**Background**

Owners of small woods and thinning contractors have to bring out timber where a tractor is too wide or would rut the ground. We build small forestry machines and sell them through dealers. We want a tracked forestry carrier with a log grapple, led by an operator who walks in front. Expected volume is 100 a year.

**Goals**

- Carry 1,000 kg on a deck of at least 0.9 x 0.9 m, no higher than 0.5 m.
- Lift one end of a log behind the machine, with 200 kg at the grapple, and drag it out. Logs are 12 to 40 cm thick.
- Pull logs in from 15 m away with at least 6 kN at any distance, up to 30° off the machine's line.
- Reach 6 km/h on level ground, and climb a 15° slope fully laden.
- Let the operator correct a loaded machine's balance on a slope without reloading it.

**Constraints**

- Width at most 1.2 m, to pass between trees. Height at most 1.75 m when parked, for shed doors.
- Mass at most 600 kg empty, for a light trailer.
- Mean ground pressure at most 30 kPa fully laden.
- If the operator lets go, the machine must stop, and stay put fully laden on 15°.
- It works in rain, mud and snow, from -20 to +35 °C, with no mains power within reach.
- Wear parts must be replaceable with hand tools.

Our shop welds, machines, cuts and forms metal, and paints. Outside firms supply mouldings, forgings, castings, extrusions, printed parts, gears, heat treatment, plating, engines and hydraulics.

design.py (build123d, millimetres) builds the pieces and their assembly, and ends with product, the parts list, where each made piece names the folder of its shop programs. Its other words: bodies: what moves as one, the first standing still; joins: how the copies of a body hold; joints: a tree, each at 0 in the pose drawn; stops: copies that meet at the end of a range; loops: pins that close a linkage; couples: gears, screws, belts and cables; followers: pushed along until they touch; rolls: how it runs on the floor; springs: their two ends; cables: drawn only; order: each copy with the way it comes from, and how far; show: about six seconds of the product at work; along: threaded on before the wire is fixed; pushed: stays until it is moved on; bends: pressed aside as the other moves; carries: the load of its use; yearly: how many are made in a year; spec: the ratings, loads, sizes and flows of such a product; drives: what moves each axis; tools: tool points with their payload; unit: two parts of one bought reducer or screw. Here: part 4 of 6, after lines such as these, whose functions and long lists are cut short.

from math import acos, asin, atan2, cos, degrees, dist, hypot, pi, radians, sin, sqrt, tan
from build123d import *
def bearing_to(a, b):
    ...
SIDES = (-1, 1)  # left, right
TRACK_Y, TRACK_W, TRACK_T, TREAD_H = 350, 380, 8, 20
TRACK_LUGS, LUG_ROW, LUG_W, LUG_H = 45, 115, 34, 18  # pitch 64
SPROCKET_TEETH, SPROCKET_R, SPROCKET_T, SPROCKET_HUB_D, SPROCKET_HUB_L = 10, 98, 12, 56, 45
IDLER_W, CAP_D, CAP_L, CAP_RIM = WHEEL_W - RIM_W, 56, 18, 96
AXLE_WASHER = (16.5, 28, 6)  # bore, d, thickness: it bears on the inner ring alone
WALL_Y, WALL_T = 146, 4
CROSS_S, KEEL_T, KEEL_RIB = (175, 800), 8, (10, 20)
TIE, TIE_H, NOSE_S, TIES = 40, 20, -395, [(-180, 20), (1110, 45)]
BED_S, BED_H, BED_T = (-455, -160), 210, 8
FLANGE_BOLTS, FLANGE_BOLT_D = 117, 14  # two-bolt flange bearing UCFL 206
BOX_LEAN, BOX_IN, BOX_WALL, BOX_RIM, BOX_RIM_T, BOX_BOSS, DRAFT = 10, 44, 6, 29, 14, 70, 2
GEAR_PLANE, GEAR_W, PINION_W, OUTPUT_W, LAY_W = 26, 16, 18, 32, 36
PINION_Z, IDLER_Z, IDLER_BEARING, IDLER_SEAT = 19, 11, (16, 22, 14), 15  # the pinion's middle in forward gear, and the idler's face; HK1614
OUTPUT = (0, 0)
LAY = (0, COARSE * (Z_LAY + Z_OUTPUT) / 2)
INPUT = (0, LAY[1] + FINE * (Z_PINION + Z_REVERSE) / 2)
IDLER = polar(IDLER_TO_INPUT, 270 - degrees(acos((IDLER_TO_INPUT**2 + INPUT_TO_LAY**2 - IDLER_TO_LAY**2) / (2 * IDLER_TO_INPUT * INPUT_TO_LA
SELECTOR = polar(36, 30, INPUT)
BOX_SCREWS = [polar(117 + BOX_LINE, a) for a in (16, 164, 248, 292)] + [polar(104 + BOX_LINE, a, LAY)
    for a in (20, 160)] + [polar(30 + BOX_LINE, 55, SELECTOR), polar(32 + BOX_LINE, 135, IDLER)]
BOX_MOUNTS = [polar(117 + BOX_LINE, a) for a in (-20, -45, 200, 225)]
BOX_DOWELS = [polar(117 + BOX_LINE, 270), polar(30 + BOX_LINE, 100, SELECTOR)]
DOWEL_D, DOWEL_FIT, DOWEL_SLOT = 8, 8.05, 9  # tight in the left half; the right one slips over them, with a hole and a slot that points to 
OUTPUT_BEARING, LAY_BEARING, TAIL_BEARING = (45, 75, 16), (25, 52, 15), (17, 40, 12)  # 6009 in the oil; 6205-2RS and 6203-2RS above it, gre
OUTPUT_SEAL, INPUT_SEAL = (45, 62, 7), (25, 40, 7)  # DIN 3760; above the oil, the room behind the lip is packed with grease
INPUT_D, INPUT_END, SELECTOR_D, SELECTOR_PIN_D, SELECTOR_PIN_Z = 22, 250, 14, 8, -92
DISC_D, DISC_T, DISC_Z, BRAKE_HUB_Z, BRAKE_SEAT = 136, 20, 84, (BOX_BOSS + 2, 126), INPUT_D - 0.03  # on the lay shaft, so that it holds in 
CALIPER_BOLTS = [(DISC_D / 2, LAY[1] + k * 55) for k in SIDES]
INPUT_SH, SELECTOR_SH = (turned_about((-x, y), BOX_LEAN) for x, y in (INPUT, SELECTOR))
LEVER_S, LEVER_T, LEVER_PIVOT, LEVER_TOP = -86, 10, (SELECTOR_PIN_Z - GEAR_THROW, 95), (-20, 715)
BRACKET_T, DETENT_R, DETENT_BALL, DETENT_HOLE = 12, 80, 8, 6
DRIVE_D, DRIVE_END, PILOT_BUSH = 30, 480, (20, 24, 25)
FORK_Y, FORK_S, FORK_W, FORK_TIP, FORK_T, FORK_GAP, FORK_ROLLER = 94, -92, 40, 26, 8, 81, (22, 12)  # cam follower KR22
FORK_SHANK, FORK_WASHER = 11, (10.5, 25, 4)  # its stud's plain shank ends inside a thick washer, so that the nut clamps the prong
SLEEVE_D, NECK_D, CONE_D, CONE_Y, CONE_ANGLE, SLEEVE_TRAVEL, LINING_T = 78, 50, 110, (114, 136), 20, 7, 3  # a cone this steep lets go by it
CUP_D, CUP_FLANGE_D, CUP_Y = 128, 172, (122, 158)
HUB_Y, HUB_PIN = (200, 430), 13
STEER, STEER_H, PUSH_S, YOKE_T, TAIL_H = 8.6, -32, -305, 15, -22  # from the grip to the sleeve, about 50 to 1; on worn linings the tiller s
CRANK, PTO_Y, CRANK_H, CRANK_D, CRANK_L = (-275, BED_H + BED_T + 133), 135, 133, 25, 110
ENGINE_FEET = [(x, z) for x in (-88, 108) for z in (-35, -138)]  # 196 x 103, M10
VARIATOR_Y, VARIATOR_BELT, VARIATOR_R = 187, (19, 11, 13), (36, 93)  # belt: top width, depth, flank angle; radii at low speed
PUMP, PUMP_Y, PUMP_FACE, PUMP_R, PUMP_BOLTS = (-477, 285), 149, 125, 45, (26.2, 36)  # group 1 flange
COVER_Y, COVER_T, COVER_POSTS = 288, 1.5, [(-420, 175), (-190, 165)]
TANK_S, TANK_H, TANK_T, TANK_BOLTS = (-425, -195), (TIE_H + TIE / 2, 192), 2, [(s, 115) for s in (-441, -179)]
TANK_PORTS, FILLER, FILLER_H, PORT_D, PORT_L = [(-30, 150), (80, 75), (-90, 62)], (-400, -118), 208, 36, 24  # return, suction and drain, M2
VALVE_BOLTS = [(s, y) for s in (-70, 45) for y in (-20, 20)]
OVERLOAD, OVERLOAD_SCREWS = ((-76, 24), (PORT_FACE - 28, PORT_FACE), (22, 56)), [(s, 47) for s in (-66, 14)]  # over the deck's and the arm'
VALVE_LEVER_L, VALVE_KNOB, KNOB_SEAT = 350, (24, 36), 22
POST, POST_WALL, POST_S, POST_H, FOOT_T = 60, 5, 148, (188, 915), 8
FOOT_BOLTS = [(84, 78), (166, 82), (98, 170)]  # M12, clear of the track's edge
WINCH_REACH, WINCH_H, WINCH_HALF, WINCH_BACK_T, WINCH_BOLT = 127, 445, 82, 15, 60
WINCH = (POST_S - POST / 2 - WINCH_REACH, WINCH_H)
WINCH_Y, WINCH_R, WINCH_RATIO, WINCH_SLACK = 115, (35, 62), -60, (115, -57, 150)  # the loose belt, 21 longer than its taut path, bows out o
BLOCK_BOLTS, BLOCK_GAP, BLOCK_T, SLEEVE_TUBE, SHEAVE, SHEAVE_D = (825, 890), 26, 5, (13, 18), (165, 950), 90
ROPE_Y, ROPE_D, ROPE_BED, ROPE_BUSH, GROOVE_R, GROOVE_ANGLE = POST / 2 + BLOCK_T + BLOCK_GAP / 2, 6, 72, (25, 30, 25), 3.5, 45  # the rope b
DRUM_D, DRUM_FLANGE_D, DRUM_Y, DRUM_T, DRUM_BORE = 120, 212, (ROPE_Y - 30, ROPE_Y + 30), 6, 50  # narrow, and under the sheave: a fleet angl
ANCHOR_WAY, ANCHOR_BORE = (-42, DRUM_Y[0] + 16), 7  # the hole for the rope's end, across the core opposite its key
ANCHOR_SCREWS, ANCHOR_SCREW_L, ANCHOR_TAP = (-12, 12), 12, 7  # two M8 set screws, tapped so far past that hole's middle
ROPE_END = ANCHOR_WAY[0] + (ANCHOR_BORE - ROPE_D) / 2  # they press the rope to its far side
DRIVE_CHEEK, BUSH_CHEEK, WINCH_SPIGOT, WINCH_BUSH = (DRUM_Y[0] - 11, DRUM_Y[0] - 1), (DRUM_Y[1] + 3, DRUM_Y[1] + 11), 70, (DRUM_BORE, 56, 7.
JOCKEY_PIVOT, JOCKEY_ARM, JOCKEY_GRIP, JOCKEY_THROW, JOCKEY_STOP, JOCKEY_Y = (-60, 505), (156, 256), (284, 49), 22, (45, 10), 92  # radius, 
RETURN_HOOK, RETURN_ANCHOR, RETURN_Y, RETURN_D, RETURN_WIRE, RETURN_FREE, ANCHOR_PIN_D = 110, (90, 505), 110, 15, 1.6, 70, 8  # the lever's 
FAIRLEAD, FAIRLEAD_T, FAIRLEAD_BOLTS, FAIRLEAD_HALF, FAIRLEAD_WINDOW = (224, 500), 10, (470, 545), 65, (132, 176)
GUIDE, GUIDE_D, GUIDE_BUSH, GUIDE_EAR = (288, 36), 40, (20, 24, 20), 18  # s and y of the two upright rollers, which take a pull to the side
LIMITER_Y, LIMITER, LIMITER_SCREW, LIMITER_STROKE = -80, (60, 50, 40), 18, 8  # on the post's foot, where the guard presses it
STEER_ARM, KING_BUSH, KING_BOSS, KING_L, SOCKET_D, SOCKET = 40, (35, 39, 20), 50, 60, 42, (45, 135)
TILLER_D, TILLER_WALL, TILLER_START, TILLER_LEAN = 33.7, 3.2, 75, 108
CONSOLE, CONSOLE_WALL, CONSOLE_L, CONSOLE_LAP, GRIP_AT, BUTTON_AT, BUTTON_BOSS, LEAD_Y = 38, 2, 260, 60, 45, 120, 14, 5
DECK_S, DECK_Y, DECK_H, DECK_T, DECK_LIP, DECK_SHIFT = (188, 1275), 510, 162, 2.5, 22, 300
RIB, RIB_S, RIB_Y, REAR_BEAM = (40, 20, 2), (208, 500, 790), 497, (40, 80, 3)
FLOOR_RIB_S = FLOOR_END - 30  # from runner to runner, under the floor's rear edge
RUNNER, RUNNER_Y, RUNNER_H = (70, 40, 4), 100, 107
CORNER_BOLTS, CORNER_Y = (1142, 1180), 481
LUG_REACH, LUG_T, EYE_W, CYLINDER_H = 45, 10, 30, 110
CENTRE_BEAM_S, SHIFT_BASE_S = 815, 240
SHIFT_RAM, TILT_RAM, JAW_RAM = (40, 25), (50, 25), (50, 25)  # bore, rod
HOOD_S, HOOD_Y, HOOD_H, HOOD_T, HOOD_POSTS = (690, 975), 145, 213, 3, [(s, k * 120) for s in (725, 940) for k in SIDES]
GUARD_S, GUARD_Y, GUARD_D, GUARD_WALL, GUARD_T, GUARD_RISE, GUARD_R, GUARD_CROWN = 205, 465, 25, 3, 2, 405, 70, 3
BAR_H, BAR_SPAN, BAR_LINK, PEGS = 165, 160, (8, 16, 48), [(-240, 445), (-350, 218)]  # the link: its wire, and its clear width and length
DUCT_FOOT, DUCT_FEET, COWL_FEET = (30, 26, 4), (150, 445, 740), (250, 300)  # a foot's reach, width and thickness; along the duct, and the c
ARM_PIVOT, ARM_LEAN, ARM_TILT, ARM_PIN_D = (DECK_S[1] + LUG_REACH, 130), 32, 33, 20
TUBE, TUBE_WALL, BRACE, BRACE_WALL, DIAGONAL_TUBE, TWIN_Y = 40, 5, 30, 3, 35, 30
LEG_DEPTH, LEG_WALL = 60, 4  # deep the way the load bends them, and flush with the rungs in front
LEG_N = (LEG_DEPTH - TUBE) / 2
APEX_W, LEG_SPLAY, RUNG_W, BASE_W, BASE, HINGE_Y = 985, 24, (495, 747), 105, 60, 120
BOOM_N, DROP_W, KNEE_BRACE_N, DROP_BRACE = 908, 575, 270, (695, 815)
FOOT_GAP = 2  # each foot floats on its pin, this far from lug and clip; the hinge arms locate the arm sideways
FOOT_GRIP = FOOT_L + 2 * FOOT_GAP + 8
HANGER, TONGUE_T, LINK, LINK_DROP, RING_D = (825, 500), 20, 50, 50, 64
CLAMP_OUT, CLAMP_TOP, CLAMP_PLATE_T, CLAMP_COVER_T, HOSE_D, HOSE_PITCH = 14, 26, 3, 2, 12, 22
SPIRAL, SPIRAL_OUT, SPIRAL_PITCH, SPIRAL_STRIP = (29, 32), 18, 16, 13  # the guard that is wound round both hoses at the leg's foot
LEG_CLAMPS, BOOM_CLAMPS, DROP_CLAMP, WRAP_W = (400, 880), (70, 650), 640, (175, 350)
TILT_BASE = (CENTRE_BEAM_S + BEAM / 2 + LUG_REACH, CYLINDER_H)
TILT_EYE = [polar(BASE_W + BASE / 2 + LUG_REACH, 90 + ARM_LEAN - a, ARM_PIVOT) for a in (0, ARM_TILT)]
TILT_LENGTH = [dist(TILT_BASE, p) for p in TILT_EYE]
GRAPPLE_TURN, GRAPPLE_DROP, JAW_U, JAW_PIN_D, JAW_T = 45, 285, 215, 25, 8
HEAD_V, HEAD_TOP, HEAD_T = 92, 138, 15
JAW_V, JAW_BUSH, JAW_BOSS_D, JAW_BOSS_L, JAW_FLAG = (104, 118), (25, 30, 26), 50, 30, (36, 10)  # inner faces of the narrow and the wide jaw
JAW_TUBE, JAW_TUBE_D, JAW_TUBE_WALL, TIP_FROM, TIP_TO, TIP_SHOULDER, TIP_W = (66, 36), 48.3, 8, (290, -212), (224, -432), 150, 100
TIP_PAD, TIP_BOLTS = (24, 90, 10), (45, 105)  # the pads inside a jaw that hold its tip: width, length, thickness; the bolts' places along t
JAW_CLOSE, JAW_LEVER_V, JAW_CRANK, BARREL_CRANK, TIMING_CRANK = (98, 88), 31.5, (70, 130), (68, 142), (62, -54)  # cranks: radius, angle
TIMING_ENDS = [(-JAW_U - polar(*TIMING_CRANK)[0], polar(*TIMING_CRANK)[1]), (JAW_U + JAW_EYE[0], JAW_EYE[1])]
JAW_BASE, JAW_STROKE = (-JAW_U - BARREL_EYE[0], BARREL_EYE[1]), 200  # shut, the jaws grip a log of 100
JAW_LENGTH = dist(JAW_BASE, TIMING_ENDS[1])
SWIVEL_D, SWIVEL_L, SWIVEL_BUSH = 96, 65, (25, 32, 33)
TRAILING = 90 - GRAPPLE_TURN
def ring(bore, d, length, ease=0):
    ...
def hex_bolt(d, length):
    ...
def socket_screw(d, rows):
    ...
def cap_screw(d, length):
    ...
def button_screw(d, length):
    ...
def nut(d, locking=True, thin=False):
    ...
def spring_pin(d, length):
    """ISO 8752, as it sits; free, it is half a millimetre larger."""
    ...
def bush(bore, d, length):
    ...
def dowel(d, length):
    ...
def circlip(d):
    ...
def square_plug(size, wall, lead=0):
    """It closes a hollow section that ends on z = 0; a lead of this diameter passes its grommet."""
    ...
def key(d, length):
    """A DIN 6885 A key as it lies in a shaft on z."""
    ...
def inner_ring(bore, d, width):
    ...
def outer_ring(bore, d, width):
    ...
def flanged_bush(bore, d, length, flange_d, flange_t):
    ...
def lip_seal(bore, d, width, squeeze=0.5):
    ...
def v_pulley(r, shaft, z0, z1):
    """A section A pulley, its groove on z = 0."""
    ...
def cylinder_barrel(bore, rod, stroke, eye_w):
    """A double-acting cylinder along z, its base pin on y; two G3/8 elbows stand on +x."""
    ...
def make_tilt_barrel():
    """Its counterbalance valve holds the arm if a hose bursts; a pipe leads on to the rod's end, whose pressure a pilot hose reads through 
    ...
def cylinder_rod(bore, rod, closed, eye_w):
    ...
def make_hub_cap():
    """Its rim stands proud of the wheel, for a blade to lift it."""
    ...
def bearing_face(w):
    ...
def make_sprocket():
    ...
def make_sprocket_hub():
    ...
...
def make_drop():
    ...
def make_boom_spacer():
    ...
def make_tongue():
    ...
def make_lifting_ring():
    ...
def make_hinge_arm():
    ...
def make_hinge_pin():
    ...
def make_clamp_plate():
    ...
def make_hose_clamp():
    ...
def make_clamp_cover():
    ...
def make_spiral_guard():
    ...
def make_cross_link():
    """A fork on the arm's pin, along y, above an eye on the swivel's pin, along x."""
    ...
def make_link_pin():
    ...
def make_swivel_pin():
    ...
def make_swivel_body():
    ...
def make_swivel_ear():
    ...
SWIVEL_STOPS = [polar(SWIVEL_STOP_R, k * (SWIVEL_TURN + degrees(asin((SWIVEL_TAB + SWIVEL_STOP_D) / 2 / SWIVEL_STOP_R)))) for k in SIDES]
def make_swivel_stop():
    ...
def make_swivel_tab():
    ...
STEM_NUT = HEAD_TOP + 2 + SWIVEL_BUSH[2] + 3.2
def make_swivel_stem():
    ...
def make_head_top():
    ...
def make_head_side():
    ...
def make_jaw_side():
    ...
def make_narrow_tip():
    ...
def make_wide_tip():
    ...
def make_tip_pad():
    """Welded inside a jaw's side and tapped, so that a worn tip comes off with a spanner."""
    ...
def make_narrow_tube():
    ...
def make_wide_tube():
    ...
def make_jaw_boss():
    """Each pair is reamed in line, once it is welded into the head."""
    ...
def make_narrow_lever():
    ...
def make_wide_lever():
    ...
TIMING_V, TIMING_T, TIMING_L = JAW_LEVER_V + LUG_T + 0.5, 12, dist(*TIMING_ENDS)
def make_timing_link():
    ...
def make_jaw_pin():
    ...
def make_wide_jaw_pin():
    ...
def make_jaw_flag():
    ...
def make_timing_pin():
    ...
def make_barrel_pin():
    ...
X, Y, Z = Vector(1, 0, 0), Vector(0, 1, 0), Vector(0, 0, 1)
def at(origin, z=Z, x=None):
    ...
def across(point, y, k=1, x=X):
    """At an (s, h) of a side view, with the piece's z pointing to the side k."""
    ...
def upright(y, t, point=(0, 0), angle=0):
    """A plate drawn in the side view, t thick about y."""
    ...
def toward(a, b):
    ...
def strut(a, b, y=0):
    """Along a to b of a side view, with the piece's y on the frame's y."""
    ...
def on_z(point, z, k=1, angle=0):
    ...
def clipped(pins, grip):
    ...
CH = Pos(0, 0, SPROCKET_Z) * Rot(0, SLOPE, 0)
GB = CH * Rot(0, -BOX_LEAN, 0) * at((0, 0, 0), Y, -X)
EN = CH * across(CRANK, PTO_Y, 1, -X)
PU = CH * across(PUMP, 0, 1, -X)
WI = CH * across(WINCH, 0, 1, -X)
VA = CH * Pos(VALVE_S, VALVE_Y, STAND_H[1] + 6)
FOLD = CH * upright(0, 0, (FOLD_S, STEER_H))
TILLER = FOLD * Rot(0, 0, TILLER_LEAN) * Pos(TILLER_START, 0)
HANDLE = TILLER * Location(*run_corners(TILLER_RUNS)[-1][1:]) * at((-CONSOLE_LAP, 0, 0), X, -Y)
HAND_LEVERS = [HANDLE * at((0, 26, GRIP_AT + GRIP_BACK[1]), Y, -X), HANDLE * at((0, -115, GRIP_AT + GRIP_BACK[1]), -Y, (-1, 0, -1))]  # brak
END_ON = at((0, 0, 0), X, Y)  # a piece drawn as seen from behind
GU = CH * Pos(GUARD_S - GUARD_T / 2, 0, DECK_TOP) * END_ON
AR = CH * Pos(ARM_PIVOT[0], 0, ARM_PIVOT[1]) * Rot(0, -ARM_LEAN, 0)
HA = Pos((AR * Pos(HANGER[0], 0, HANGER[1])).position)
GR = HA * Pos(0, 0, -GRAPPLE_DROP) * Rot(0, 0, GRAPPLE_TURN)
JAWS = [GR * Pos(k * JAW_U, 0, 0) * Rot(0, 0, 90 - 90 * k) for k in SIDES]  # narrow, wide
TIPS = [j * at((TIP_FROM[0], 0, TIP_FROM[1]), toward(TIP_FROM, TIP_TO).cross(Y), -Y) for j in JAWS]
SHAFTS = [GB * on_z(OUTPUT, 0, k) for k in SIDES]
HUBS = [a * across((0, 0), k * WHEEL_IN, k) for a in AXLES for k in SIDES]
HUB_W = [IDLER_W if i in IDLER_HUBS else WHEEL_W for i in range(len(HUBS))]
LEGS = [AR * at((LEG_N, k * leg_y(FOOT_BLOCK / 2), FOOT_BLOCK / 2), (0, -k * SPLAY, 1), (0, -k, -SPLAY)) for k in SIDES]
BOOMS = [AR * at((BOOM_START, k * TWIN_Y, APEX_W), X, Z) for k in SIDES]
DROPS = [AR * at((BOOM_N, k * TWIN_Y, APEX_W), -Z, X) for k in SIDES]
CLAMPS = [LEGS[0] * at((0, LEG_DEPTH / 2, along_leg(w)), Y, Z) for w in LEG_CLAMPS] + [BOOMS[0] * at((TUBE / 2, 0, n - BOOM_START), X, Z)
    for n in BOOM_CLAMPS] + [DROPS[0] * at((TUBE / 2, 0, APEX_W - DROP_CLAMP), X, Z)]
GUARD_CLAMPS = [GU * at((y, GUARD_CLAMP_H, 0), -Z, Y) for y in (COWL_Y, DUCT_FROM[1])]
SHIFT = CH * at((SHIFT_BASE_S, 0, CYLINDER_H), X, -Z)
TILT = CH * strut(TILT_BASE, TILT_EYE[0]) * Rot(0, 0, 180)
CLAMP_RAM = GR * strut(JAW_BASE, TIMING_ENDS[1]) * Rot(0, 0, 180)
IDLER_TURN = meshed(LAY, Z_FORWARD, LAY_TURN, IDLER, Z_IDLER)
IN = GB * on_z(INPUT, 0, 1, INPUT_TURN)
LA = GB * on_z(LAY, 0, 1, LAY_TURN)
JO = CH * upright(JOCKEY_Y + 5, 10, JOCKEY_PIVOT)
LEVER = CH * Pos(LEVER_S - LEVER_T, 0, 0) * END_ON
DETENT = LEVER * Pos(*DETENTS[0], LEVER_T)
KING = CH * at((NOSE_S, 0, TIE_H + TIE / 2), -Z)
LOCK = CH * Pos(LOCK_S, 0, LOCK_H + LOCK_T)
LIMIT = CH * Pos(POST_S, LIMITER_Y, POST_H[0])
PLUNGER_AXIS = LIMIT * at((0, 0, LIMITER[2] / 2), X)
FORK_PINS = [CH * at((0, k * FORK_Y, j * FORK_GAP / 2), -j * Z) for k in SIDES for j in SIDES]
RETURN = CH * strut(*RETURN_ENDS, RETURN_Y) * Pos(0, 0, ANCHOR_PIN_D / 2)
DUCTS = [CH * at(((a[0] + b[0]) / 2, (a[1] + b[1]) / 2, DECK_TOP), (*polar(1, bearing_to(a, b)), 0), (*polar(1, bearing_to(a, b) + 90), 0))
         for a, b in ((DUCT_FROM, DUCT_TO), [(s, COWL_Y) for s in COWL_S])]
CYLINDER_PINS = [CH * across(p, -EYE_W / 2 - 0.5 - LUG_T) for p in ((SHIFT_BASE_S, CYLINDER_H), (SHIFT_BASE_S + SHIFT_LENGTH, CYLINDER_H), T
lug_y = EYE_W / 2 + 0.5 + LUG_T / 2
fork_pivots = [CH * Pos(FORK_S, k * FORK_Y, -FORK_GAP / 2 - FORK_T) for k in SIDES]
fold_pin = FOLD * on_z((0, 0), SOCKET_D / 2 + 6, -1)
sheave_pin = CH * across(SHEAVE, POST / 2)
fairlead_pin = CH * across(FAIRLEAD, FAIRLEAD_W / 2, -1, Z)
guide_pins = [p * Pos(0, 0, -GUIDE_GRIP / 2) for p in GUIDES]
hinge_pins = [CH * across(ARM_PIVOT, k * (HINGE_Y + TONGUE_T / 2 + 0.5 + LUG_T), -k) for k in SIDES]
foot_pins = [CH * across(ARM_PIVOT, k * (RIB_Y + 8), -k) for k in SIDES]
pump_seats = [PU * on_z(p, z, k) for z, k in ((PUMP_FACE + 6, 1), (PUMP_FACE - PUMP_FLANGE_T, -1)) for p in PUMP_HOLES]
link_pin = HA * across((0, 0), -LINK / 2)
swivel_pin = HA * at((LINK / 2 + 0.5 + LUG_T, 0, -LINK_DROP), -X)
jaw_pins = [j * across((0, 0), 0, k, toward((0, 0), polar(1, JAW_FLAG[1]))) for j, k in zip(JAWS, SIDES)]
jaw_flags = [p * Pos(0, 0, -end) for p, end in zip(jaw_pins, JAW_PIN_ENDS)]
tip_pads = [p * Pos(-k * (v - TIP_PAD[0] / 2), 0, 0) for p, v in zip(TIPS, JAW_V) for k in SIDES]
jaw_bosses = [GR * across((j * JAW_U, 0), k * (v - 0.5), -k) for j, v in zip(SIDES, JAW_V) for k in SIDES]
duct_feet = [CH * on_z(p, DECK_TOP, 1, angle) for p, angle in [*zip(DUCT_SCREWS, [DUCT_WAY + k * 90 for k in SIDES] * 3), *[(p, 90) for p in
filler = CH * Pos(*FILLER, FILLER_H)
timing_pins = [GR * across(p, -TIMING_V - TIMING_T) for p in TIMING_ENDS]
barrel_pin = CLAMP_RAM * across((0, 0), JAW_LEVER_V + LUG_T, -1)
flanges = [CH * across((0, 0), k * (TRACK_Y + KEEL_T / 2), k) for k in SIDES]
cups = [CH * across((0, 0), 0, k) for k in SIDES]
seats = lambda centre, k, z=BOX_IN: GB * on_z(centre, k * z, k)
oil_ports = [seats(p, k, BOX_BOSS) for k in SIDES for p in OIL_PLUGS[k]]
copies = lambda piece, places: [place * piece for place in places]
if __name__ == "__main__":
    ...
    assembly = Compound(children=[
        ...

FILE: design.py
        *copies(nut(16), [h * Pos(0, 0, bearing_face(w) + AXLE_WASHER[2]) for h, w in zip(HUBS, HUB_W)]),  # Axle nut
        *copies(make_hub_cap(), [h * Pos(0, 0, w - CAP_L) for h, w in zip(HUBS, HUB_W)]),  # Hub cap

        GB * make_right_case(),  # Right case-1
        GB * Rot(0, 180, 0) * make_left_case(),  # Left case-1
        *copies(cap_screw(8, 25), [GB * on_z(p, BOX_RIM_T) for p in BOX_SCREWS]),  # Case screw
        *copies(cap_screw(8, 40), [GB * on_z(p, BOX_RIM_T) for p in BOX_MOUNTS]),  # Mount screw
        *copies(dowel(DOWEL_D, 24), [GB * on_z(p, -BOX_RIM_T) for p in BOX_DOWELS]),  # Case dowel
        *copies(ring(12.2, 18, 1.5), oil_ports),  # Plug washer
        oil_ports[0] * Pos(0, 0, 1.5) * make_breather(),  # Breather-1
        *copies(hex_bolt(12, 16), [p * Pos(0, 0, 1.5) for p in oil_ports[1:]]),  # Oil plug
        GB * make_output_shaft(),  # Output shaft-1

        GB * key(50, 28),  # Output key-1
        GB * Pos(0, 0, -OUTPUT_W / 2) * make_output_wheel(),  # Output wheel-1
        *copies(inner_ring(*OUTPUT_BEARING), [seats(OUTPUT, k) for k in SIDES]),  # Output inner ring
        *copies(outer_ring(*OUTPUT_BEARING), [seats(OUTPUT, k) for k in SIDES]),  # Output outer ring
        *copies(lip_seal(*OUTPUT_SEAL), [seats(OUTPUT, k, BOX_IN + OUTPUT_BEARING[2] + 1) for k in SIDES]),  # Output seal
        *copies(bush(*PILOT_BUSH), [seats(OUTPUT, k, PILOT_Y) for k in SIDES]),  # Pilot bush
        LA * make_lay_shaft(),  # Lay shaft-1
        *copies(key(30, LAY_KEY[1]), [LA * Pos(0, 0, k * LAY_KEY[0]) for k in SIDES]),  # Lay key
        LA * on_z((0, 0), LAY_W / 2) * make_forward_wheel(),  # Forward wheel-1
        LA * on_z((0, 0), -LAY_W / 2, -1) * make_reverse_wheel(),  # Reverse wheel-1
        *copies(inner_ring(*LAY_BEARING), [seats(LAY, -1), seats(LAY, 1), seats(INPUT, 1)]),  # Box inner ring
        *copies(outer_ring(*LAY_BEARING), [seats(LAY, -1), seats(LAY, 1), seats(INPUT, 1)]),  # Box outer ring
        GB * on_z(IDLER, IDLER_Z, 1, IDLER_TURN) * make_idler_gear(),  # Idler gear-1
        *copies(bush(IDLER_BEARING[0] + 0.02, *IDLER_BEARING[1:]), [GB * on_z(IDLER, IDLER_Z + z) for z in (1, IDLER_L - 1 - IDLER_BEARING[2])]),  # Idler bearing
        GB * on_z(IDLER, IDLER_Z) * make_idler_pin(),  # Idler pin-1
        IN * make_input_shaft(),  # Input shaft-1
        IN * Pos(0, 0, PINION_Z - PINION_W / 2) * make_sliding_pinion(),  # Sliding pinion-1
        seats(INPUT, -1) * inner_ring(*TAIL_BEARING),  # Tail inner ring-1
        seats(INPUT, -1) * outer_ring(*TAIL_BEARING),  # Tail outer ring-1
        *copies(lip_seal(*INPUT_SEAL), [seats(p, 1, BOX_IN + LAY_BEARING[2] + 1) for p in (INPUT, LAY)]),  # Shaft seal
        GB * on_z(SELECTOR, 0, 1, BOX_LEAN) * make_selector(),  # Selector-1
        seats(SELECTOR, -1, BOX_BOSS - 5) * lip_seal(SELECTOR_D, 22, 5),  # Selector seal-1
        CH * at((SELECTOR_SH[0] + 7, SELECTOR_PIN_Z, SELECTOR_SH[1]), -X) * spring_pin(SELECTOR_PIN_D, 28),  # Selector pin-1
        LEVER * make_gear_lever(),  # Gear lever-1
        LEVER * make_gear_knob(),  # Gear knob-1
        LEVER * on_z(LEVER_PIVOT, 0, -1) * hex_bolt(10, 35),  # Lever bolt-1
        LEVER * on_z(LEVER_PIVOT, LEVER_T + BRACKET_T) * ring(10.5, 20, 0.5),  # Lever spring-1
        LEVER * on_z(LEVER_PIVOT, LEVER_T + BRACKET_T + 0.6) * nut(10),  # Lever nut-1
        DETENT * make_detent_body(),  # Detent body-1
        DETENT * make_detent_ball(),  # Detent ball-1
        DETENT * Pos(0, 0, BRACKET_T) * nut(12, thin=True),  # Detent nut-1
        *copies(key(INPUT_D, INPUT_KEY_L), [IN * Pos(0, 0, z) for z in INPUT_KEYS]),  # Input key
        LA * Pos(0, 0, sum(BRAKE_HUB_Z) / 2) * key(INPUT_D, INPUT_KEY_L),  # Brake key-1
        LA * Pos(0, 0, BRAKE_HUB_Z[1] + 0.15) * circlip(INPUT_D),  # Brake clip-1
        LA * make_brake_disc(),  # Brake disc-1
        GB * make_caliper(),  # Caliper-1
        *copies(cap_screw(8, 20), [GB * on_z(p, BOX_BOSS + 8) for p in CALIPER_BOLTS]),  # Caliper screw

        *copies(make_drive_shaft(), SHAFTS),  # Drive shaft
        *copies(make_clutch_sleeve(), SHAFTS),  # Clutch sleeve
        *copies(make_clutch_spring(), [p * Pos(0, 0, CONE_Y[1]) for p in SHAFTS]),  # Clutch spring
        *copies(make_sprocket_hub(), [p * Pos(0, 0, y) for p in SHAFTS for y in HUB_Y]),  # Sprocket hub
        *copies(make_sprocket(), [p * Pos(0, 0, TRACK_Y + k * LUG_ROW - SPROCKET_T / 2) for p in SHAFTS for k in SIDES]),  # Sprocket
        *copies(spring_pin(12, 55), [p * at((-27.5, 0, y + HUB_PIN), X) for p in SHAFTS for y in HUB_Y]),  # Sprocket pin
        *copies(make_bearing_flange(), flanges),  # Bearing flange
        *copies(make_bearing_collar(), flanges),  # Bearing collar
        *copies(hex_bolt(FLANGE_BOLT_D, 40), [p * Pos(0, k * FLANGE_BOLTS / 2, 13) for p in flanges for k in SIDES]),  # Flange bolt
        *copies(nut(FLANGE_BOLT_D), [p * on_z((0, k * FLANGE_BOLTS / 2), -KEEL_T, -1) for p in flanges for k in SIDES]),  # Flange nut
        *copies(make_brake_cup(), cups),  # Brake cup
        *copies(make_brake_lining(), cups),  # Brake lining
        *copies(hex_bolt(8, 25), [p * on_z(b, CUP_Y[1]) for p in cups for b in CUP_BOLTS]),  # Cup bolt
        *copies(nut(8), [p * on_z(b, WALL_Y, -1) for p in cups for b in CUP_BOLTS]),  # Cup nut
        *copies(make_fork_prong(), [CH * Pos(0, k * FORK_Y, j * (FORK_GAP + FORK_T) / 2 - FORK_T / 2) for k in SIDES for j in SIDES]),  # Fork prong
        *copies(make_fork_web(), [CH * Pos(FORK_WEB_S, k * FORK_Y, -FORK_GAP / 2) for k in SIDES]),  # Fork web
        *copies(make_fork_tail(), [CH * Pos(0, k * FORK_Y, TAIL_H - 5) for k in SIDES]),  # Fork tail
        *copies(make_fork_pin(), FORK_PINS),  # Fork pin
        *copies(make_fork_roller(), FORK_PINS),  # Fork roller
        *copies(ring(*FORK_WASHER), [p * on_z((0, 0), -FORK_T, -1) for p in FORK_PINS]),  # Fork washer
        *copies(nut(10, False), [p * on_z((0, 0), -FORK_T - FORK_WASHER[2], -1) for p in FORK_PINS]),  # Fork nut
        *copies(make_fork_pivot(), fork_pivots),  # Fork pivot
        *copies(circlip(12), clipped(fork_pivots, FORK_GAP + 2 * FORK_T)),  # Fork clip
        CH * at((ARM_NOSE, 0, STEER_H), X) * make_steering_arm(),  # Steering arm-1
        CH * Pos(0, 0, TAIL_H - YOKE_T / 2) * make_steering_yoke(),  # Steering yoke-1
        *copies(socket_screw(8, [(8, -20, 0)]), [CH * across((PUSH_S, TAIL_H), k * (PUSH_Y + 20), k) for k in SIDES]),  # Steering adjuster
        *copies(nut(8, thin=True), [CH * across((PUSH_S, TAIL_H), k * (PUSH_Y + HOOK_GAP), -k) for k in SIDES]),  # Adjuster nut
        KING * Pos(0, 0, TIE + 2.2) * make_king_boss(),  # King boss-1
        *copies(bush(*KING_BUSH), [KING * Pos(0, 0, TIE + 2.2 + z) for z in (0, KING_L - KING_BUSH[2])]),  # King bush
        KING * Pos(0, 0, KINGPIN_NUT) * ring(17, 50, 3),  # King washer-1
        KING * Pos(0, 0, KINGPIN_NUT + 3) * nut(16),  # King nut-1
        LOCK * make_lock_body(),  # Lock body-1
        LOCK * make_lock_pin(),  # Lock pin-1
        FOLD * Pos(0, 0, 0.3 - SOCKET_D / 2) * make_fold_boss(),  # Fold boss-1
        *copies(make_tiller_cheek(), [FOLD * Pos(0, 0, k * (SOCKET_D / 2 + 3) - 3) for k in SIDES]),  # Tiller cheek
        *copies(make_fold_stop(), [FOLD * Pos(*p, -SOCKET_D / 2 - 9) for p in FOLD_STOPS]),  # Fold stop
        TILLER * at((SOCKET[0] - TILLER_START, 0, 0), X) * make_tiller_socket(),  # Tiller socket-1
        TILLER * make_tiller_tube(),  # Tiller tube-1
        HANDLE * make_console(),  # Console-1
        HANDLE * Pos(0, 0, CONSOLE_L) * Rot(0, 180, 0) * square_plug(CONSOLE, CONSOLE_WALL, 4),  # Console plug-1
        *copies(make_grip_loop(), [HANDLE * at((0, k * CONSOLE / 2, GRIP_AT), k * X, k * Y) for k in SIDES]),  # Grip loop
        fold_pin * make_fold_pin(),  # Fold pin-1
        *copies(circlip(16), clipped([fold_pin], SOCKET_D + 12)),  # Fold clip
        HANDLE * at((0, -CONSOLE / 2 - BUTTON_BOSS, BUTTON_AT), -Y) * make_stop_button(),  # Stop button-1
        HANDLE * at((0, -CONSOLE / 2, BUTTON_AT), -Y) * make_button_boss(),  # Button boss-1
        HAND_LEVERS[0] * make_brake_perch(),  # Brake perch-1
        HAND_LEVERS[0] * make_brake_lever(),  # Brake lever-1
        HAND_LEVERS[1] * make_throttle_lever(),  # Throttle lever-1
        *copies(clamp_half(-1, 5.5), HAND_LEVERS),  # Lever strap
        *copies(cap_screw(5, 20), [p * at((-11, y, z), -X) for p in HAND_LEVERS for _, y, z in LEVER_SCREWS]),  # Lever screw

        EN * make_engine(),  # Engine-1
        EN * make_fan_housing(),  # Fan housing-1
        EN * make_fuel_tank(),  # Fuel tank-1
        EN * make_muffler(),  # Muffler-1
        EN * make_air_cleaner(),  # Air cleaner-1
        EN * make_crankshaft(),  # Crankshaft-1
        *copies(hex_bolt(10, 25), [CH * at((CRANK[0] - x, PTO_Y + z, BED_H), -Z) for x, z in ENGINE_FEET]),  # Engine bolt
        EN * Pos(0, 0, 52) * key(CRANK_D, 90),  # Crank key-1
        EN * Pos(0, 0, PUMP_Y - PTO_Y) * v_pulley(PUMP_R, CRANK_D, -12, 12),  # Crank pulley-1
        EN * make_driving_pulley(),  # Driving pulley-1
        IN * Pos(0, 0, WINCH_Y) * v_pulley(WINCH_R[0], INPUT_D, PULLEY_SHOULDER - WINCH_Y, 13),  # Take-off pulley-1
        IN * make_driven_pulley(),  # Driven pulley-1
        *copies(ring(10.5, 34, 3), [EN * Pos(0, 0, CRANK_L + 1), IN * Pos(0, 0, INPUT_END + 1)]),  # Pulley washer
        *copies(hex_bolt(10, 25), [EN * Pos(0, 0, CRANK_L + 4), IN * Pos(0, 0, INPUT_END + 4)]),  # Pulley bolt
        CH * across(CRANK, VARIATOR_Y, 1, toward(CRANK, INPUT_SH)) * make_variator_belt(),  # Variator belt-1
        PU * Pos(0, 0, PUMP_FACE) * make_pump(),  # Pump-1
        PU * Pos(0, 0, PUMP_Y) * stub_shaft(PUMP_FACE - PUMP_Y - 49.9),  # Pump shaft-1
        *copies(ring(6.4, 12, 1.6), pump_seats),  # Pump washer
        *copies(hex_bolt(6, 35), [p * Pos(0, 0, 1.6) for p in pump_seats[:4]]),  # Pump bolt
        *copies(nut(6), [p * Pos(0, 0, 1.6) for p in pump_seats[4:]]),  # Pump nut
        PU * Pos(0, 0, PUMP_Y) * v_pulley(PUMP_R, 12, -12, 14),  # Pump pulley-1
        *copies(key(12, 18), [PU * Pos(0, 0, PUMP_Y), WI * Pos(0, 0, WINCH_Y)]),  # Stub key
        *copies(nut(10), [PU * Pos(0, 0, PUMP_Y + 14), WI * Pos(0, 0, WINCH_Y + 14)]),  # Stub nut
        CH * across(CRANK, PUMP_Y, 1, toward(CRANK, PUMP)) * make_pump_belt(),  # Pump belt-1
        CH * upright(COVER_Y - COVER_T - COVER_DEPTH / 2, 0) * make_cover_band(),  # Cover band-1
        CH * upright(COVER_Y - COVER_T - COVER_FLOOR_W / 2, 0) * make_cover_floor(),  # Cover floor-1
        CH * upright(COVER_Y - COVER_T / 2, COVER_T) * make_cover_face(),  # Cover face-1
        CH * upright(sum(SHROUD_Y) / 2, 0) * make_shroud_band(),  # Shroud band-1
        CH * upright(SHROUD_Y[1] + COVER_T / 2, COVER_T) * make_shroud_face(),  # Shroud face-1
        *copies(hex_bolt(8, 12), [CH * across(p, COVER_Y) for p in COVER_POSTS]),  # Cover bolt
        CH * upright(0, 0) * make_tank_trough(),  # Tank trough-1
        CH * Pos(sum(TANK_S) / 2, 0, 0) * END_ON * make_tank_lid(),  # Tank lid-1
        *copies(make_tank_port(), [CH * at((TANK_S[0], y, h), -X) for y, h in TANK_PORTS] + [filler * Pos(0, 0, -PORT_L)]),  # Tank port
        filler * make_filler_cap(),  # Filler cap-1
        CH * at((TANK_S[0] - PORT_L, *TANK_PORTS[2]), -X) * make_drain_plug(),  # Drain plug-1
        *copies(hex_bolt(8, 20), [CH * across(p, k * (WALL_Y + WALL_T), k) for k in SIDES for p in TANK_BOLTS]),  # Tank bolt
        *copies(nut(8, False), [CH * across(p, k * (WALL_Y - TANK_T), -k) for k in SIDES for p in TANK_BOLTS]),  # Tank nut
        CH * at((TANK_S[0] - PORT_L, *TANK_PORTS[0]), -X) * make_return_filter(),  # Return filter-1
        CH * at((TANK_S[0] - PORT_L, *TANK_PORTS[1]), -X) * make_suction_union(),  # Suction union-1
        VA * make_valve(),  # Valve-1
        *copies(make_valve_lever(), [VA * Pos(s, 25, 95) for s in SPOOLS]),  # Valve lever
        *copies(make_valve_knob(), [VA * across((s, 95), 25 + VALVE_LEVER_L - KNOB_SEAT) for s in SPOOLS]),  # Valve knob
        *copies(make_valve_tail(), [VA * p for p in TAILS]),  # Valve tail
        *copies(hex_bolt(8, 20), [VA * on_z(p, -6, -1) for p in VALVE_BOLTS]),  # Valve bolt
        VA * make_overload_valve(),  # Overload valve-1
        *copies(cap_screw(6, 40), [VA * across(p, OVERLOAD[1][0], -1) for p in OVERLOAD_SCREWS]),  # Overload screw

        CH * across((POST_S, POST_H[0] - POST / 2), FOOT_T - WALL_Y) * make_post_foot(),  # Post foot-1
        *copies(make_foot_plate(), [CH * upright(k * (WALL_Y - FOOT_T / 2), FOOT_T) for k in SIDES]),  # Foot plate
        CH * Pos(POST_S, 0, POST_H[0]) * make_post(),  # Post-1
        *copies(hex_bolt(12, 30), [CH * across(p, k * (WALL_Y + WALL_T), k) for k in SIDES for p in FOOT_BOLTS]),  # Post bolt
        *copies(nut(12), [CH * across(p, k * (WALL_Y - FOOT_T), -k) for k in SIDES for p in FOOT_BOLTS]),  # Post nut
        LIMIT * make_limiter_body(),  # Limiter body-1
        PLUNGER_AXIS * make_limiter_plunger(),  # Limiter plunger-1
        *copies(cap_screw(5, 50), [LIMIT * Pos(*p, LIMITER[2]) for p in LIMITER_SCREWS]),  # Limiter screw
        CH * Pos(POST_S - POST / 2 - WINCH_BACK_T, sum(WINCH_BACK) / 2, WINCH_H) * END_ON * make_winch_back(),  # Winch back-1
        WI * Pos(0, 0, DRIVE_CHEEK[0]) * make_drive_cheek(),  # Drive cheek-1
        WI * Pos(0, 0, BUSH_CHEEK[0]) * make_bush_cheek(),  # Bush cheek-1
        WI * Pos(0, 0, BUSH_CHEEK[0]) * flanged_bush(*WINCH_BUSH, 64, 2.5),  # Winch bush-1
        WI * make_winch_gearbox(),  # Winch gearbox-1
        WI * Pos(0, 0, WINCH_Y) * stub_shaft(WINCH_SEATS[0] + 0.1 - WINCH_Y),  # Winch input-1
        WI * make_winch_shaft(),  # Winch shaft-1
        WI * Pos(0, 0, ROPE_Y) * key(DRUM_BORE, DRUM_KEY_L),  # Drum key-1
        *copies(hex_bolt(8, 20), [WI * on_z(p, DRIVE_CHEEK[0] - 10, -1) for p in WINCH_BOLTS]),  # Winch bolt
        WI * make_drum_core(),  # Drum core-1
        *copies(make_drum_flange(), [WI * Pos(0, 0, z) for z in (DRUM_Y[0] + 3, DRUM_Y[1] - 3 - DRUM_T)]),  # Drum flange
        WI * make_wound_rope(),  # Wound rope-1
        *copies(socket_screw(8, [(8, -ANCHOR_SCREW_L, 0)]),
                [WI * at((ROPE_END - ROPE_D / 2 - ANCHOR_SCREW_L, y, ANCHOR_WAY[1]), -X) for y in ANCHOR_SCREWS]),  # Rope screw
        WI * Pos(0, 0, WINCH_Y) * v_pulley(WINCH_R[1], 12, -12, 14),  # Winch pulley-1
        CH * across(INPUT_SH, WINCH_Y, 1, toward(INPUT_SH, WINCH)) * make_winch_belt(),  # Winch belt-1
        CH * across(JOCKEY_PIVOT, BUSH_CHEEK[1]) * make_jockey_pivot(),  # Jockey pivot-1
        CH * across(JOCKEY_STOP_AT, BUSH_CHEEK[1]) * make_jockey_stop(),  # Jockey stop-1
        JO * make_jockey_lever(),  # Jockey lever-1
        JO * on_z(JOCKEY_WHEEL, 10, -1) * make_jockey_stud(),  # Jockey stud-1
        JO * on_z(JOCKEY_HANDLE, 0, -1) * make_jockey_grip(),  # Jockey grip-1
        JO * on_z(JOCKEY_WHEEL, 10 - JOCKEY_SEAT, -1) * inner_ring(*TAIL_BEARING),  # Jockey inner ring-1
        JO * on_z(JOCKEY_WHEEL, 10 - JOCKEY_SEAT, -1) * outer_ring(*TAIL_BEARING),  # Jockey outer ring-1
        JO * on_z(JOCKEY_WHEEL, -2.15 - JOCKEY_SEAT, -1) * circlip(17),  # Jockey wheel clip-1
        JO * on_z((0, 0), -0.25, -1) * circlip(16),  # Jockey clip-1
        *copies(make_anchor_pin(), [CH * across(p, RETURN_Y) for p in RETURN_ENDS]),  # Anchor pin
        RETURN * make_return_spring(),  # Return spring-1
        *copies(make_post_sleeve(), [CH * across((POST_S, h), -POST / 2) for h in BLOCK_BOLTS + FAIRLEAD_BOLTS]),  # Post sleeve
        CH * on_z((POST_S, 0), POST_H[1], -1) * square_plug(POST, POST_WALL),  # Post plug-1
        *copies(make_block_cheek(), [CH * upright(POST / 2 + BLOCK_T / 2 + y, BLOCK_T) for y in (0, BLOCK_T + BLOCK_GAP)]),  # Block cheek
        CH * Pos(POST_S, ROPE_Y, 0) * make_block_spacer(),  # Block spacer-1
        *copies(hex_bolt(12, 120), [CH * across((POST_S, h), POST / 2 + 2 * BLOCK_T + BLOCK_GAP) for h in BLOCK_BOLTS]),  # Block bolt
        *copies(nut(12), [CH * across((POST_S, h), -POST / 2, -1) for h in BLOCK_BOLTS]),  # Block nut
        sheave_pin * Pos(0, 0, BLOCK_T + 0.5) * make_sheave(),  # Sheave-1
        sheave_pin * make_sheave_pin(),  # Sheave pin-1
        *copies(circlip(25), clipped([sheave_pin], BLOCK_W)),  # Sheave clip
        *copies(bush(*ROPE_BUSH), [sheave_pin * Pos(0, 0, BLOCK_T + 0.5)] + [fairlead_pin * Pos(0, 0, FAIRLEAD_T + 0.5 + z) for z in (0, ROLLER_W - ROPE_BUSH[2])]),  # Rope bush
        *copies(make_fairlead_cheek(), [CH * upright(k * (POST + FAIRLEAD_T) / 2, FAIRLEAD_T) for k in SIDES]),  # Fairlead cheek
        CH * Pos(0, 0, FAIRLEAD[1] - GUIDE_GRIP / 2) * make_fairlead_floor(),  # Fairlead floor-1
        *copies(make_guide_lug(), [CH * on_z((0, 0), FAIRLEAD[1] + FAIRLEAD_HALF + FAIRLEAD_T / 2, k) for k in SIDES]),  # Guide lug
        *copies(make_guide_roller(), [p * Pos(0, 0, FAIRLEAD_T + 0.5) for p in guide_pins]),  # Guide roller
        *copies(bush(*GUIDE_BUSH), [p * on_z((0, 0), GUIDE_GRIP / 2 + k * (FAIRLEAD_HALF - 0.5), -k) for p in guide_pins for k in SIDES]),  # Guide bush
        *copies(make_guide_pin(), guide_pins),  # Guide pin
        *copies(circlip(20), clipped(guide_pins, GUIDE_GRIP)),  # Guide clip
        *copies(hex_bolt(12, 100), [CH * across((POST_S, h), POST / 2 + FAIRLEAD_T) for h in FAIRLEAD_BOLTS]),  # Fairlead bolt
        *copies(nut(12), [CH * across((POST_S, h), -POST / 2 - FAIRLEAD_T, -1) for h in FAIRLEAD_BOLTS]),  # Fairlead nut
        fairlead_pin * Pos(0, 0, FAIRLEAD_T + 0.5) * make_fairlead_roller(),  # Fairlead roller-1
        fairlead_pin * make_fairlead_pin(),  # Fairlead pin-1
        fairlead_pin * Pos(-20, 0, COTTER_Z) * make_fairlead_clip(),  # Fairlead clip-1

        *copies(make_runner(), [CH * at(((DECK_S[0] + RUNNER_END) / 2, k * RUNNER_Y, RUNNER_H), k * X, k * Y) for k in SIDES]),  # Runner
        *copies(make_deck_rib(), [CH * across((s, DECK_H - RIB[1] / 2), -RIB_Y) for s in RIB_S]),  # Deck rib
        CH * across((FLOOR_RIB_S, DECK_H - RIB[1] / 2), -RUNNER_Y - RUNNER[1]) * make_floor_rib(),  # Floor rib-1
        CH * across((DECK_S[1] - REAR_BEAM[0] / 2, DECK_H - REAR_BEAM[1] / 2), -RIB_Y) * make_rear_beam(),  # Rear beam-1
        CH * across((CENTRE_BEAM_S, CYLINDER_H), -RUNNER_Y) * make_centre_beam(),  # Centre beam-1
        CH * at((sum(DECK_S) / 2, 0, 0), -X, -Y) * make_left_panel(),  # Left panel-1
        CH * at((sum(DECK_S) / 2, 0, 0), X, Y) * make_right_panel(),  # Right panel-1
        CH * Pos(0, 0, DECK_H) * make_deck_floor(),  # Deck floor-1
        DUCTS[0] * make_hose_duct(),  # Hose duct-1
        DUCTS[1] * make_hose_cowl(),  # Hose cowl-1
        *copies(make_duct_foot(), duct_feet),  # Duct foot
        *copies(button_screw(8, 16), [p * Pos(0, 0, DUCT_FOOT[2]) for p in duct_feet]),  # Duct screw
        *copies(nut(8, False), [p * on_z((0, 0), -DECK_T, -1) for p in duct_feet]),  # Duct nut
        *copies(make_lug(), [CH * upright(k * lug_y, LUG_T, p, a) for p, a in (((SHIFT_BASE_S + SHIFT_LENGTH, CYLINDER_H), 180), (TILT_BASE, 0), (TILT_EYE[0], 90 + ARM_LEAN)) for k in SIDES]
                + [CH * upright(k * HINGE_Y + j * (TONGUE_T + 1 + LUG_T) / 2, LUG_T, ARM_PIVOT) for k in SIDES for j in SIDES]),  # Lug

        *copies(make_corner_lug(), [CH * upright(k * (RIB_Y + 4), 8) for k in SIDES]),  # Corner lug
        *copies(make_corner_strap(), [CH * Pos(0, k * CORNER_Y, DECK_H - 10) for k in SIDES]),  # Corner strap
        *copies(hex_bolt(10, 30), [CH * Pos(s, k * CORNER_Y, DECK_TOP) for k in SIDES for s in CORNER_BOLTS]),  # Corner bolt
        *copies(nut(10), [CH * at((s, k * CORNER_Y, DECK_H - 10), -Z) for k in SIDES for s in CORNER_BOLTS]),  # Corner nut
        *copies(make_hood_post(), [CH * Pos(*p, RUNNER_H + RUNNER[0] / 2) for p in HOOD_POSTS]),  # Hood post
        CH * Pos(sum(HOOD_S) / 2, 0, 0) * END_ON * make_hood(),  # Hood-1
        *copies(button_screw(8, 16), [CH * Pos(*p, HOOD_H) for p in HOOD_POSTS]),  # Hood screw
        GU * at((GUARD_Y, 0, GUARD_T + GUARD_D / 2), Z, Y) * make_guard_hoop(),  # Guard hoop-1
        GU * make_guard_sheet(),  # Guard sheet-1
        *copies(make_peg(), [GU * at((*p, GUARD_T), -X, Z) for p in PEGS]),  # Peg
        GU * at((*BAR_BOLTS[0], -14), Y, Z) * make_lashing_bar(),  # Lashing bar-1
        GU * Pos(BAR_BOLTS[1][0], BAR_H + 5, 20) * make_bar_link(),  # Bar link-1
        *copies(nut(10, False), [GU * on_z(p, z, k) for p in BAR_BOLTS for z, k in ((0, -1), (GUARD_T, 1))]),  # Bar nut
        GU * Pos(PEGS[1][0], PEGS[1][1] - 6, 46) * make_rope_hook(),  # Rope hook-1
        SHIFT * cylinder_barrel(*SHIFT_RAM, DECK_SHIFT, EYE_W),  # Shift barrel-1
        SHIFT * cylinder_rod(*SHIFT_RAM, SHIFT_LENGTH, EYE_W),  # Shift rod-1
        TILT * make_tilt_barrel(),  # Tilt barrel-1
        TILT * cylinder_rod(*TILT_RAM, TILT_LENGTH[0], EYE_W),  # Tilt rod-1
        *copies(make_cylinder_pin(), CYLINDER_PINS),  # Cylinder pin
        *copies(circlip(20), clipped(CYLINDER_PINS, EYE_W + 1 + 2 * LUG_T)),  # Cylinder clip

        *copies(make_leg(), LEGS),  # Leg
        *copies(make_foot_block(), [AR * across((LEG_N, 0), k * (RIB_Y - FOOT_GAP), -k) for k in SIDES]),  # Foot block
        AR * across((0, BASE_W), -leg_y(BASE_W, True), 1, Z) * make_base_beam(),  # Base beam-1
        AR * across((0, RUNG_W[0]), -leg_y(RUNG_W[0], True), 1, Z) * make_lower_rung(),  # Lower rung-1
        AR * across((0, RUNG_W[1]), -leg_y(RUNG_W[1], True), 1, Z) * make_upper_rung(),  # Upper rung-1
        *copies(make_diagonal(), [AR * Rot(0, 0, k * 90) * strut(*DIAGONAL) for k in SIDES]),  # Diagonal
        *copies(make_knee_brace(), [AR * strut(*KNEE_BRACE, k * TWIN_Y) for k in SIDES]),  # Knee brace
        *copies(make_nose_brace(), [AR * strut(*NOSE_BRACE, k * TWIN_Y) for k in SIDES]),  # Nose brace
        *copies(make_boom(), BOOMS),  # Boom
        *copies(square_plug(TUBE, TUBE_WALL), BOOMS),  # Boom plug
        *copies(make_drop(), DROPS),  # Drop
        *copies(make_boom_spacer(), [AR * upright(0, TONGUE_T, (n, APEX_W)) for n in (BOOM_START + 30, BOOM_N + TUBE / 2 - 30)]),  # Boom spacer
        AR * upright(0, TONGUE_T) * make_tongue(),  # Tongue-1
        AR * upright(0, 0, (BOOM_N + TUBE / 2 + RING_D / 2 + 4, APEX_W + 8)) * make_lifting_ring(),  # Lifting ring-1
        *copies(make_hinge_arm(), [AR * upright(k * HINGE_Y, TONGUE_T) for k in SIDES]),  # Hinge arm
        *copies(bush(ARM_PIN_D, 24, TONGUE_T), [AR * upright(k * HINGE_Y, TONGUE_T) for k in SIDES] + [AR * upright(0, TONGUE_T, HANGER)]),  # Arm bush
        *copies(make_hinge_pin(), hinge_pins),  # Hinge pin
        *copies(make_foot_pin(), foot_pins),  # Foot pin
        *copies(circlip(20), clipped(hinge_pins, TONGUE_T + 1 + 2 * LUG_T) + clipped(foot_pins, FOOT_GRIP)),  # Arm clip
        *copies(make_clamp_plate(), CLAMPS + GUARD_CLAMPS),  # Clamp plate
        *copies(make_hose_clamp(), CLAMPS + GUARD_CLAMPS),  # Hose clamp
        *copies(make_clamp_cover(), CLAMPS + GUARD_CLAMPS),  # Clamp cover
        *copies(hex_bolt(6, 25), [p * Pos(0, 0, CLAMP_TOP) for p in CLAMPS + GUARD_CLAMPS]),  # Clamp bolt
        LEGS[0] * Pos(0, LEG_DEPTH / 2 + SPIRAL_OUT, along_leg(WRAP_W[0])) * make_spiral_guard(),  # Spiral guard-1

        HA * make_cross_link(),  # Cross link-1
        link_pin * make_link_pin(),  # Link pin-1
        swivel_pin * make_swivel_pin(),  # Swivel pin-1
        *copies(circlip(20), clipped([link_pin], LINK) + clipped([swivel_pin], LINK + 1 + 2 * LUG_T)),  # Link clip
        GR * Pos(0, 0, HEAD_TOP + 2) * make_swivel_body(),  # Swivel body-1
        GR * on_z((0, 0), HEAD_TOP + 14, 1, TRAILING) * make_swivel_tab(),  # Swivel tab-1
        *copies(make_swivel_stop(), [GR * Pos(*p, HEAD_TOP - HEAD_T) for p in SWIVEL_STOPS]),  # Swivel stop
        *copies(make_swivel_ear(), [HA * Pos(k * (LINK + 1 + LUG_T) / 2 - LUG_T / 2, 0, -LINK_DROP) * END_ON for k in SIDES]),  # Swivel ear
        GR * on_z((0, 0), HEAD_TOP + 2 + SWIVEL_BUSH[2], -1) * flanged_bush(*SWIVEL_BUSH, 44, 3),  # Swivel bush-1
        GR * make_swivel_stem(),  # Swivel stem-1
        GR * Pos(0, 0, STEM_NUT) * ring(21, 37, 3),  # Swivel washer-1
        GR * Pos(0, 0, STEM_NUT + 3) * nut(20),  # Swivel nut-1
        GR * Pos(0, 0, HEAD_TOP - HEAD_T) * make_head_top(),  # Head top-1
        *copies(make_head_side(), [GR * upright(k * (HEAD_V + JAW_T / 2), JAW_T) for k in SIDES]),  # Head side
        *copies(make_jaw_side(), [j * upright(k * (v + JAW_T / 2), JAW_T) for j, v in zip(JAWS, JAW_V) for k in SIDES]),  # Jaw side
        TIPS[0] * make_narrow_tip(),  # Narrow tip-1
        TIPS[1] * make_wide_tip(),  # Wide tip-1
        *copies(make_tip_pad(), tip_pads),  # Tip pad
        *copies(hex_bolt(8, 16), [p * Pos(0, y, JAW_T) for p in tip_pads for y in TIP_BOLTS]),  # Tip bolt
        JAWS[0] * across(JAW_TUBE, -JAW_V[0]) * make_narrow_tube(),  # Narrow tube-1
        JAWS[1] * across(JAW_TUBE, -JAW_V[1]) * make_wide_tube(),  # Wide tube-1
        *copies(make_jaw_boss(), jaw_bosses),  # Jaw boss
        *copies(bush(*JAW_BUSH), [p * Pos(0, 0, 2) for p in jaw_bosses]),  # Jaw bush
        *copies(make_narrow_lever(), [JAWS[0] * upright(k * (JAW_LEVER_V + LUG_T / 2), LUG_T) for k in SIDES]),  # Narrow lever
        *copies(make_wide_lever(), [JAWS[1] * upright(k * (JAW_LEVER_V + LUG_T / 2), LUG_T) for k in SIDES]),  # Wide lever
        *copies(make_timing_link(), [GR * upright(k * (TIMING_V + TIMING_T / 2), TIMING_T, TIMING_ENDS[0], bearing_to(*TIMING_ENDS)) for k in SIDES]),  # Timing link
        CLAMP_RAM * cylinder_barrel(*JAW_RAM, JAW_STROKE, 2 * JAW_LEVER_V - 1),  # Jaw barrel-1
        CLAMP_RAM * cylinder_rod(*JAW_RAM, JAW_LENGTH, 2 * JAW_LEVER_V - 1),  # Jaw rod-1
        jaw_pins[0] * make_jaw_pin(),  # Jaw pin-1
        jaw_pins[1] * make_wide_jaw_pin(),  # Wide jaw pin-1
        *copies(make_jaw_flag(), jaw_flags),  # Jaw flag
        *copies(hex_bolt(8, 16), [p * on_z((JAW_FLAG[0], 0), 0, -1) for p in jaw_flags]),  # Jaw bolt
        *copies(make_timing_pin(), timing_pins),  # Timing pin
        barrel_pin * make_barrel_pin(),  # Barrel pin-1
        *copies(circlip(20), clipped(timing_pins, 2 * (TIMING_V + TIMING_T)) + clipped([barrel_pin], 2 * (JAW_LEVER_V + LUG_T))),  # Timing clip
    ])


# ---- Product
def of(name, first=1, last=None):
    return [f"{name}-{n}" for n in range(first, (last or first) + 1)]


def nth(name, n, count):
    """The copies of a piece that the n-th of several like groups has."""
    return of(name, count * (n - 1) + 1, count * n)


def ones(*names):
    return [f"{name}-1" for name in names]


def spot(place, *point):
    return [round(c, 3) for c in (place * Pos(*point or (0, 0, 0))).position]


def way(place, v=Z):
    return [round(c, 6) for c in (place * Pos(v)).position - place.position]


def hinge(name, on, moves, place, axis=Z, **more):
    return {"name": name, "type": "hinge", "on": on, "moves": moves, "at": spot(place), "axis": way(place, axis), **more}


def slide(name, on, moves, place, axis, travel):
    return {**hinge(name, on, moves, place, axis), "type": "slide", "range": [0, travel]}


def paired(how, a, b):
    """The longer list is shared out evenly over the shorter."""
    count = max(len(a), len(b))
    return [[a[i * len(a) // count], b[i * len(b) // count], how] for i in range(count)]


def crossed(how, a, b):
    return [[p, q, how] for p in a for q in b]


def tapped(d, start, end, male=False, pitch=None):
    return {"male": male, "d": d, "pitch": pitch or {5: 0.8, 6: 1, 8: 1.25}.get(d, 1.5), "from": list(start), "to": list(end)}


def bought(name, finish, material, grams, **more):
    return {"bought": name, "finish": finish, "material": material, "grams": grams, **more}


S, H = Vector(way(CH, X)), Vector(way(CH, Z))  # rearward and up, on the chassis
HANDS = list(zip((1, 2), SIDES, ("left", "right")))
S355, S235, C45 = "structural steel S355", "mild steel S235", "steel C45"
BLACK, GREY, ZINC, GILT = "#17181a paint", "#2b2e33 paint", "zinc steel", "#b9973f paint"

MADE = {
    (S355, BLACK): ["Side plate", "Cross tube", "Track beam", "Keel", "Pivot boss", "Tie tube", "Nose tube", "Kingpin", "Engine bed", "Pump plate", "Cradle",
                    "Fork bracket", "Shift lug", "Lever bracket", "Skid bar", "Skid core", "Cover post", "Valve stand", "Valve shelf", "Bogie plate", "Axle",
                    "Idler axle", "Idler slide", "Idler cheek", "Sprocket", "Sprocket hub", "Gear lever", "Brake cup", "Tiller cheek", "Fold stop", "Tiller socket",
                    "Tiller tube", "Console", "Post", "Post foot", "Foot plate", "Post sleeve", "Winch back", "Drive cheek", "Bush cheek", "Drum core", "Drum flange",
                    "Jockey pivot", "Jockey stop", "Runner", "Deck rib", "Rear beam", "Centre beam", "Left panel", "Right panel", "Guard hoop", "Lug", "Corner lug",
                    "Corner strap", "Hood post", "Leg", "Foot block", "Base beam", "Lower rung", "Upper rung", "Diagonal", "Knee brace", "Nose brace", "Boom", "Drop",
                    "Boom spacer", "Tongue", "Hinge arm", "Cross link", "Swivel body", "Swivel ear", "Swivel tab", "Front rib", "Rear rib", "Beam collar", "Track skid",
                    "Slide lug", "Lock lug", "Belly plate", "Belly cheek", "Button boss", "Hose duct", "Hose cowl", "Duct foot", "Floor rib"],
    (S235, BLACK): ["Grip loop", "Cover band", "Cover floor", "Cover face", "Shroud band", "Shroud face", "Tank trough", "Tank lid", "Tank port",
                    "Deck floor", "Guard sheet", "Peg"],
    (S355, GREY): ["Swivel stem", "Swivel stop", "Head top", "Head side", "Jaw side", "Narrow tube", "Wide tube", "Jaw boss", "Narrow lever", "Wide lever", "Timing link",
                    "Tip pad"],
    ("wear steel 450 HB", GREY): ["Narrow tip", "Wide tip"],
    (S355, GILT): ["Steering arm", "Steering yoke", "King boss", "Fold boss", "Jockey lever", "Jockey stud", "Jockey grip"],
    (S355, ZINC): ["Wheel spacer", "Idler spacer", "Fork prong", "Fork web", "Fork tail", "Block cheek", "Block spacer", "Sheave",
                   "Fairlead cheek", "Fairlead floor", "Guide lug", "Fairlead roller", "Bogie flag", "Jaw flag", "Axle washer"],
    (C45, "blackened steel"): ["Guide roller"],
    ("cast iron", "cast iron"): ["Brake disc"],
    (S235, ZINC): ["Hood", "Lashing bar"],
    (C45, ZINC): ["Bogie pin", "Fork pivot", "Fold pin", "Sheave pin", "Fairlead pin", "Cylinder pin", "Hinge pin", "Foot pin", "Link pin", "Swivel pin",
                  "Jaw pin", "Wide jaw pin", "Timing pin", "Barrel pin", "Guide pin", "Selector"],
    ("case-hardening steel 16MnCr5", "blackened steel"): ["Output shaft", "Output wheel", "Lay shaft", "Forward wheel", "Reverse wheel", "Idler gear", "Idler pin",
        "Sliding pinion", "Clutch sleeve"],
    ("alloy steel 42CrMo4", "blackened steel"): ["Input shaft", "Drive shaft"],
    ("aluminium A356", "aluminium"): ["Right case", "Left case"],
    ("HDPE", "#d8d5c8 plastic"): ["Lead wheel", "Road wheel", "Idler wheel"],
    ("PA6", "black plastic"): ["Slide shoe"],
    ("phenolic laminate", "#5a3a22 plastic"): ["Brake lining"],
    ("spring steel", "blackened steel"): ["Clutch spring", "Return spring"],
}
# Screws in tapped holes go in with thread locker; the others have nylon-insert nuts or lock nuts.
STANDARD = {
    "ISO4762 M5x20": ["Lever screw"], "ISO4762 M5x50": ["Limiter screw"], "ISO4762 M6x40": ["Overload screw"],
    "ISO4762 M8x20": ["Caliper screw"], "ISO4762 M8x25": ["Case screw"], "ISO4762 M8x40": ["Mount screw"],
    "ISO7380 M6x12": ["Bogie screw"], "ISO7380 M8x16": ["Hood screw", "Duct screw"], "ISO7380 M10x40": ["Shoe screw"],
    "ISO4026 M8x12": ["Rope screw"], "ISO4026 M8x20": ["Steering adjuster"],
    "ISO4017 M6x25": ["Clamp bolt"], "ISO4017 M6x35": ["Pump bolt"], "ISO4017 M8x12": ["Cover bolt"], "ISO4017 M8x16": ["Belly bolt", "Jaw bolt", "Tip bolt"],
    "ISO4017 M8x20": ["Tank bolt", "Valve bolt", "Winch bolt"], "ISO4017 M8x25": ["Cup bolt"], "ROD M16x140": ["Jack rod"],
    "ISO4017 M8x45": ["Skid bolt"], "ISO4017 M10x25": ["Engine bolt", "Pulley bolt"], "ISO4017 M10x30": ["Corner bolt"],
    "ISO4017 M10x35": ["Lever bolt"], "ISO4017 M12x16": ["Oil plug"], "ISO4017 M12x30": ["Post bolt"], "ISO4017 M14x40": ["Flange bolt"],
    "ISO4017 M12x100": ["Fairlead bolt"], "ISO4017 M12x120": ["Block bolt"],
    "ISO7040 M6": ["Pump nut"], "ISO7040 M8": ["Cup nut", "Skid nut"], "ISO7040 M10": ["Shoe nut", "Lever nut", "Stub nut", "Corner nut"],
    "ISO7040 M12": ["Post nut", "Block nut", "Fairlead nut"], "ISO7040 M14": ["Flange nut"], "ISO7040 M16": ["Axle nut", "King nut"], "ISO7040 M20": ["Swivel nut"],
    "ISO4032 M10": ["Bar nut"], "ISO4032 M10x1": ["Fork nut"], "ISO4032 M16": ["Jack nut"], "ISO4035 M8": ["Adjuster nut"], "ISO4035 M12": ["Detent nut"],
    "ISO7089 M6": ["Pump washer"], "ISO7089 M10": ["Shoe washer"], "ISO7089 M20": ["Swivel washer"], "DIN137 M10": ["Lever spring"], "ISO2338 8x24": ["Case dowel"],
    "BEARING 6204": ["Wheel inner ring", "Wheel outer ring"],  # sealed on both sides, 2RS
}
BEARINGS = {"Jockey": ("6203-2RS, sealed", 23, 42), "Tail": ("6203-2RS, sealed", 23, 42), "Box": ("6205-2RS, sealed", 46, 82), "Output": ("6009", 90, 155)}
CIRCLIPS = {12: ["Fork clip"], 16: ["Fold clip", "Jockey clip"], 17: ["Jockey wheel clip"], 20: ["Cylinder clip", "Arm clip", "Link clip", "Timing clip", "Guide clip"],
            22: ["Brake clip"], 25: ["Sheave clip"]}
GREASED, DRY = "with grease groove", "self-lubricating with graphite plugs"
BUSHES = {"Bogie bush": ("20x26x50", GREASED, 90), "Jaw bush": ("25x30x26", GREASED, 47), "Rope bush": ("25x30x25", GREASED, 45), "Pilot bush": ("20x24x25", DRY, 27),
          "King bush": ("35x39x20", DRY, 38), "Arm bush": ("20x24x20", DRY, 22), "Guide bush": ("20x24x20", DRY, 22),
          "Winch bush": ("50x56x10 flanged", DRY, 56), "Swivel bush": ("25x32x33 flanged", DRY, 104)}
PARALLEL_KEYS = {"Output key": ("14x9x28", 25), "Lay key": ("8x7x20", 8), "Input key": ("6x6x50", 14), "Brake key": ("6x6x50", 14), "Crank key": ("8x7x90", 39),
                 "Stub key": ("4x4x18", 2), "Drum key": ("14x9x56", 52)}
ENGINE, PUMP_UNIT = "four-stroke petrol motor 270 cm3, 6.3 kW, 19 Nm, with recoil starter", "gear pump group 1, 5 cm3, 200 bar"
VALVE = "monoblock hand valve, 3 spools, 40 l/min, relief 140 bar, with flow regulators of 5 and 3 l/min and a port relief of 90 bar"
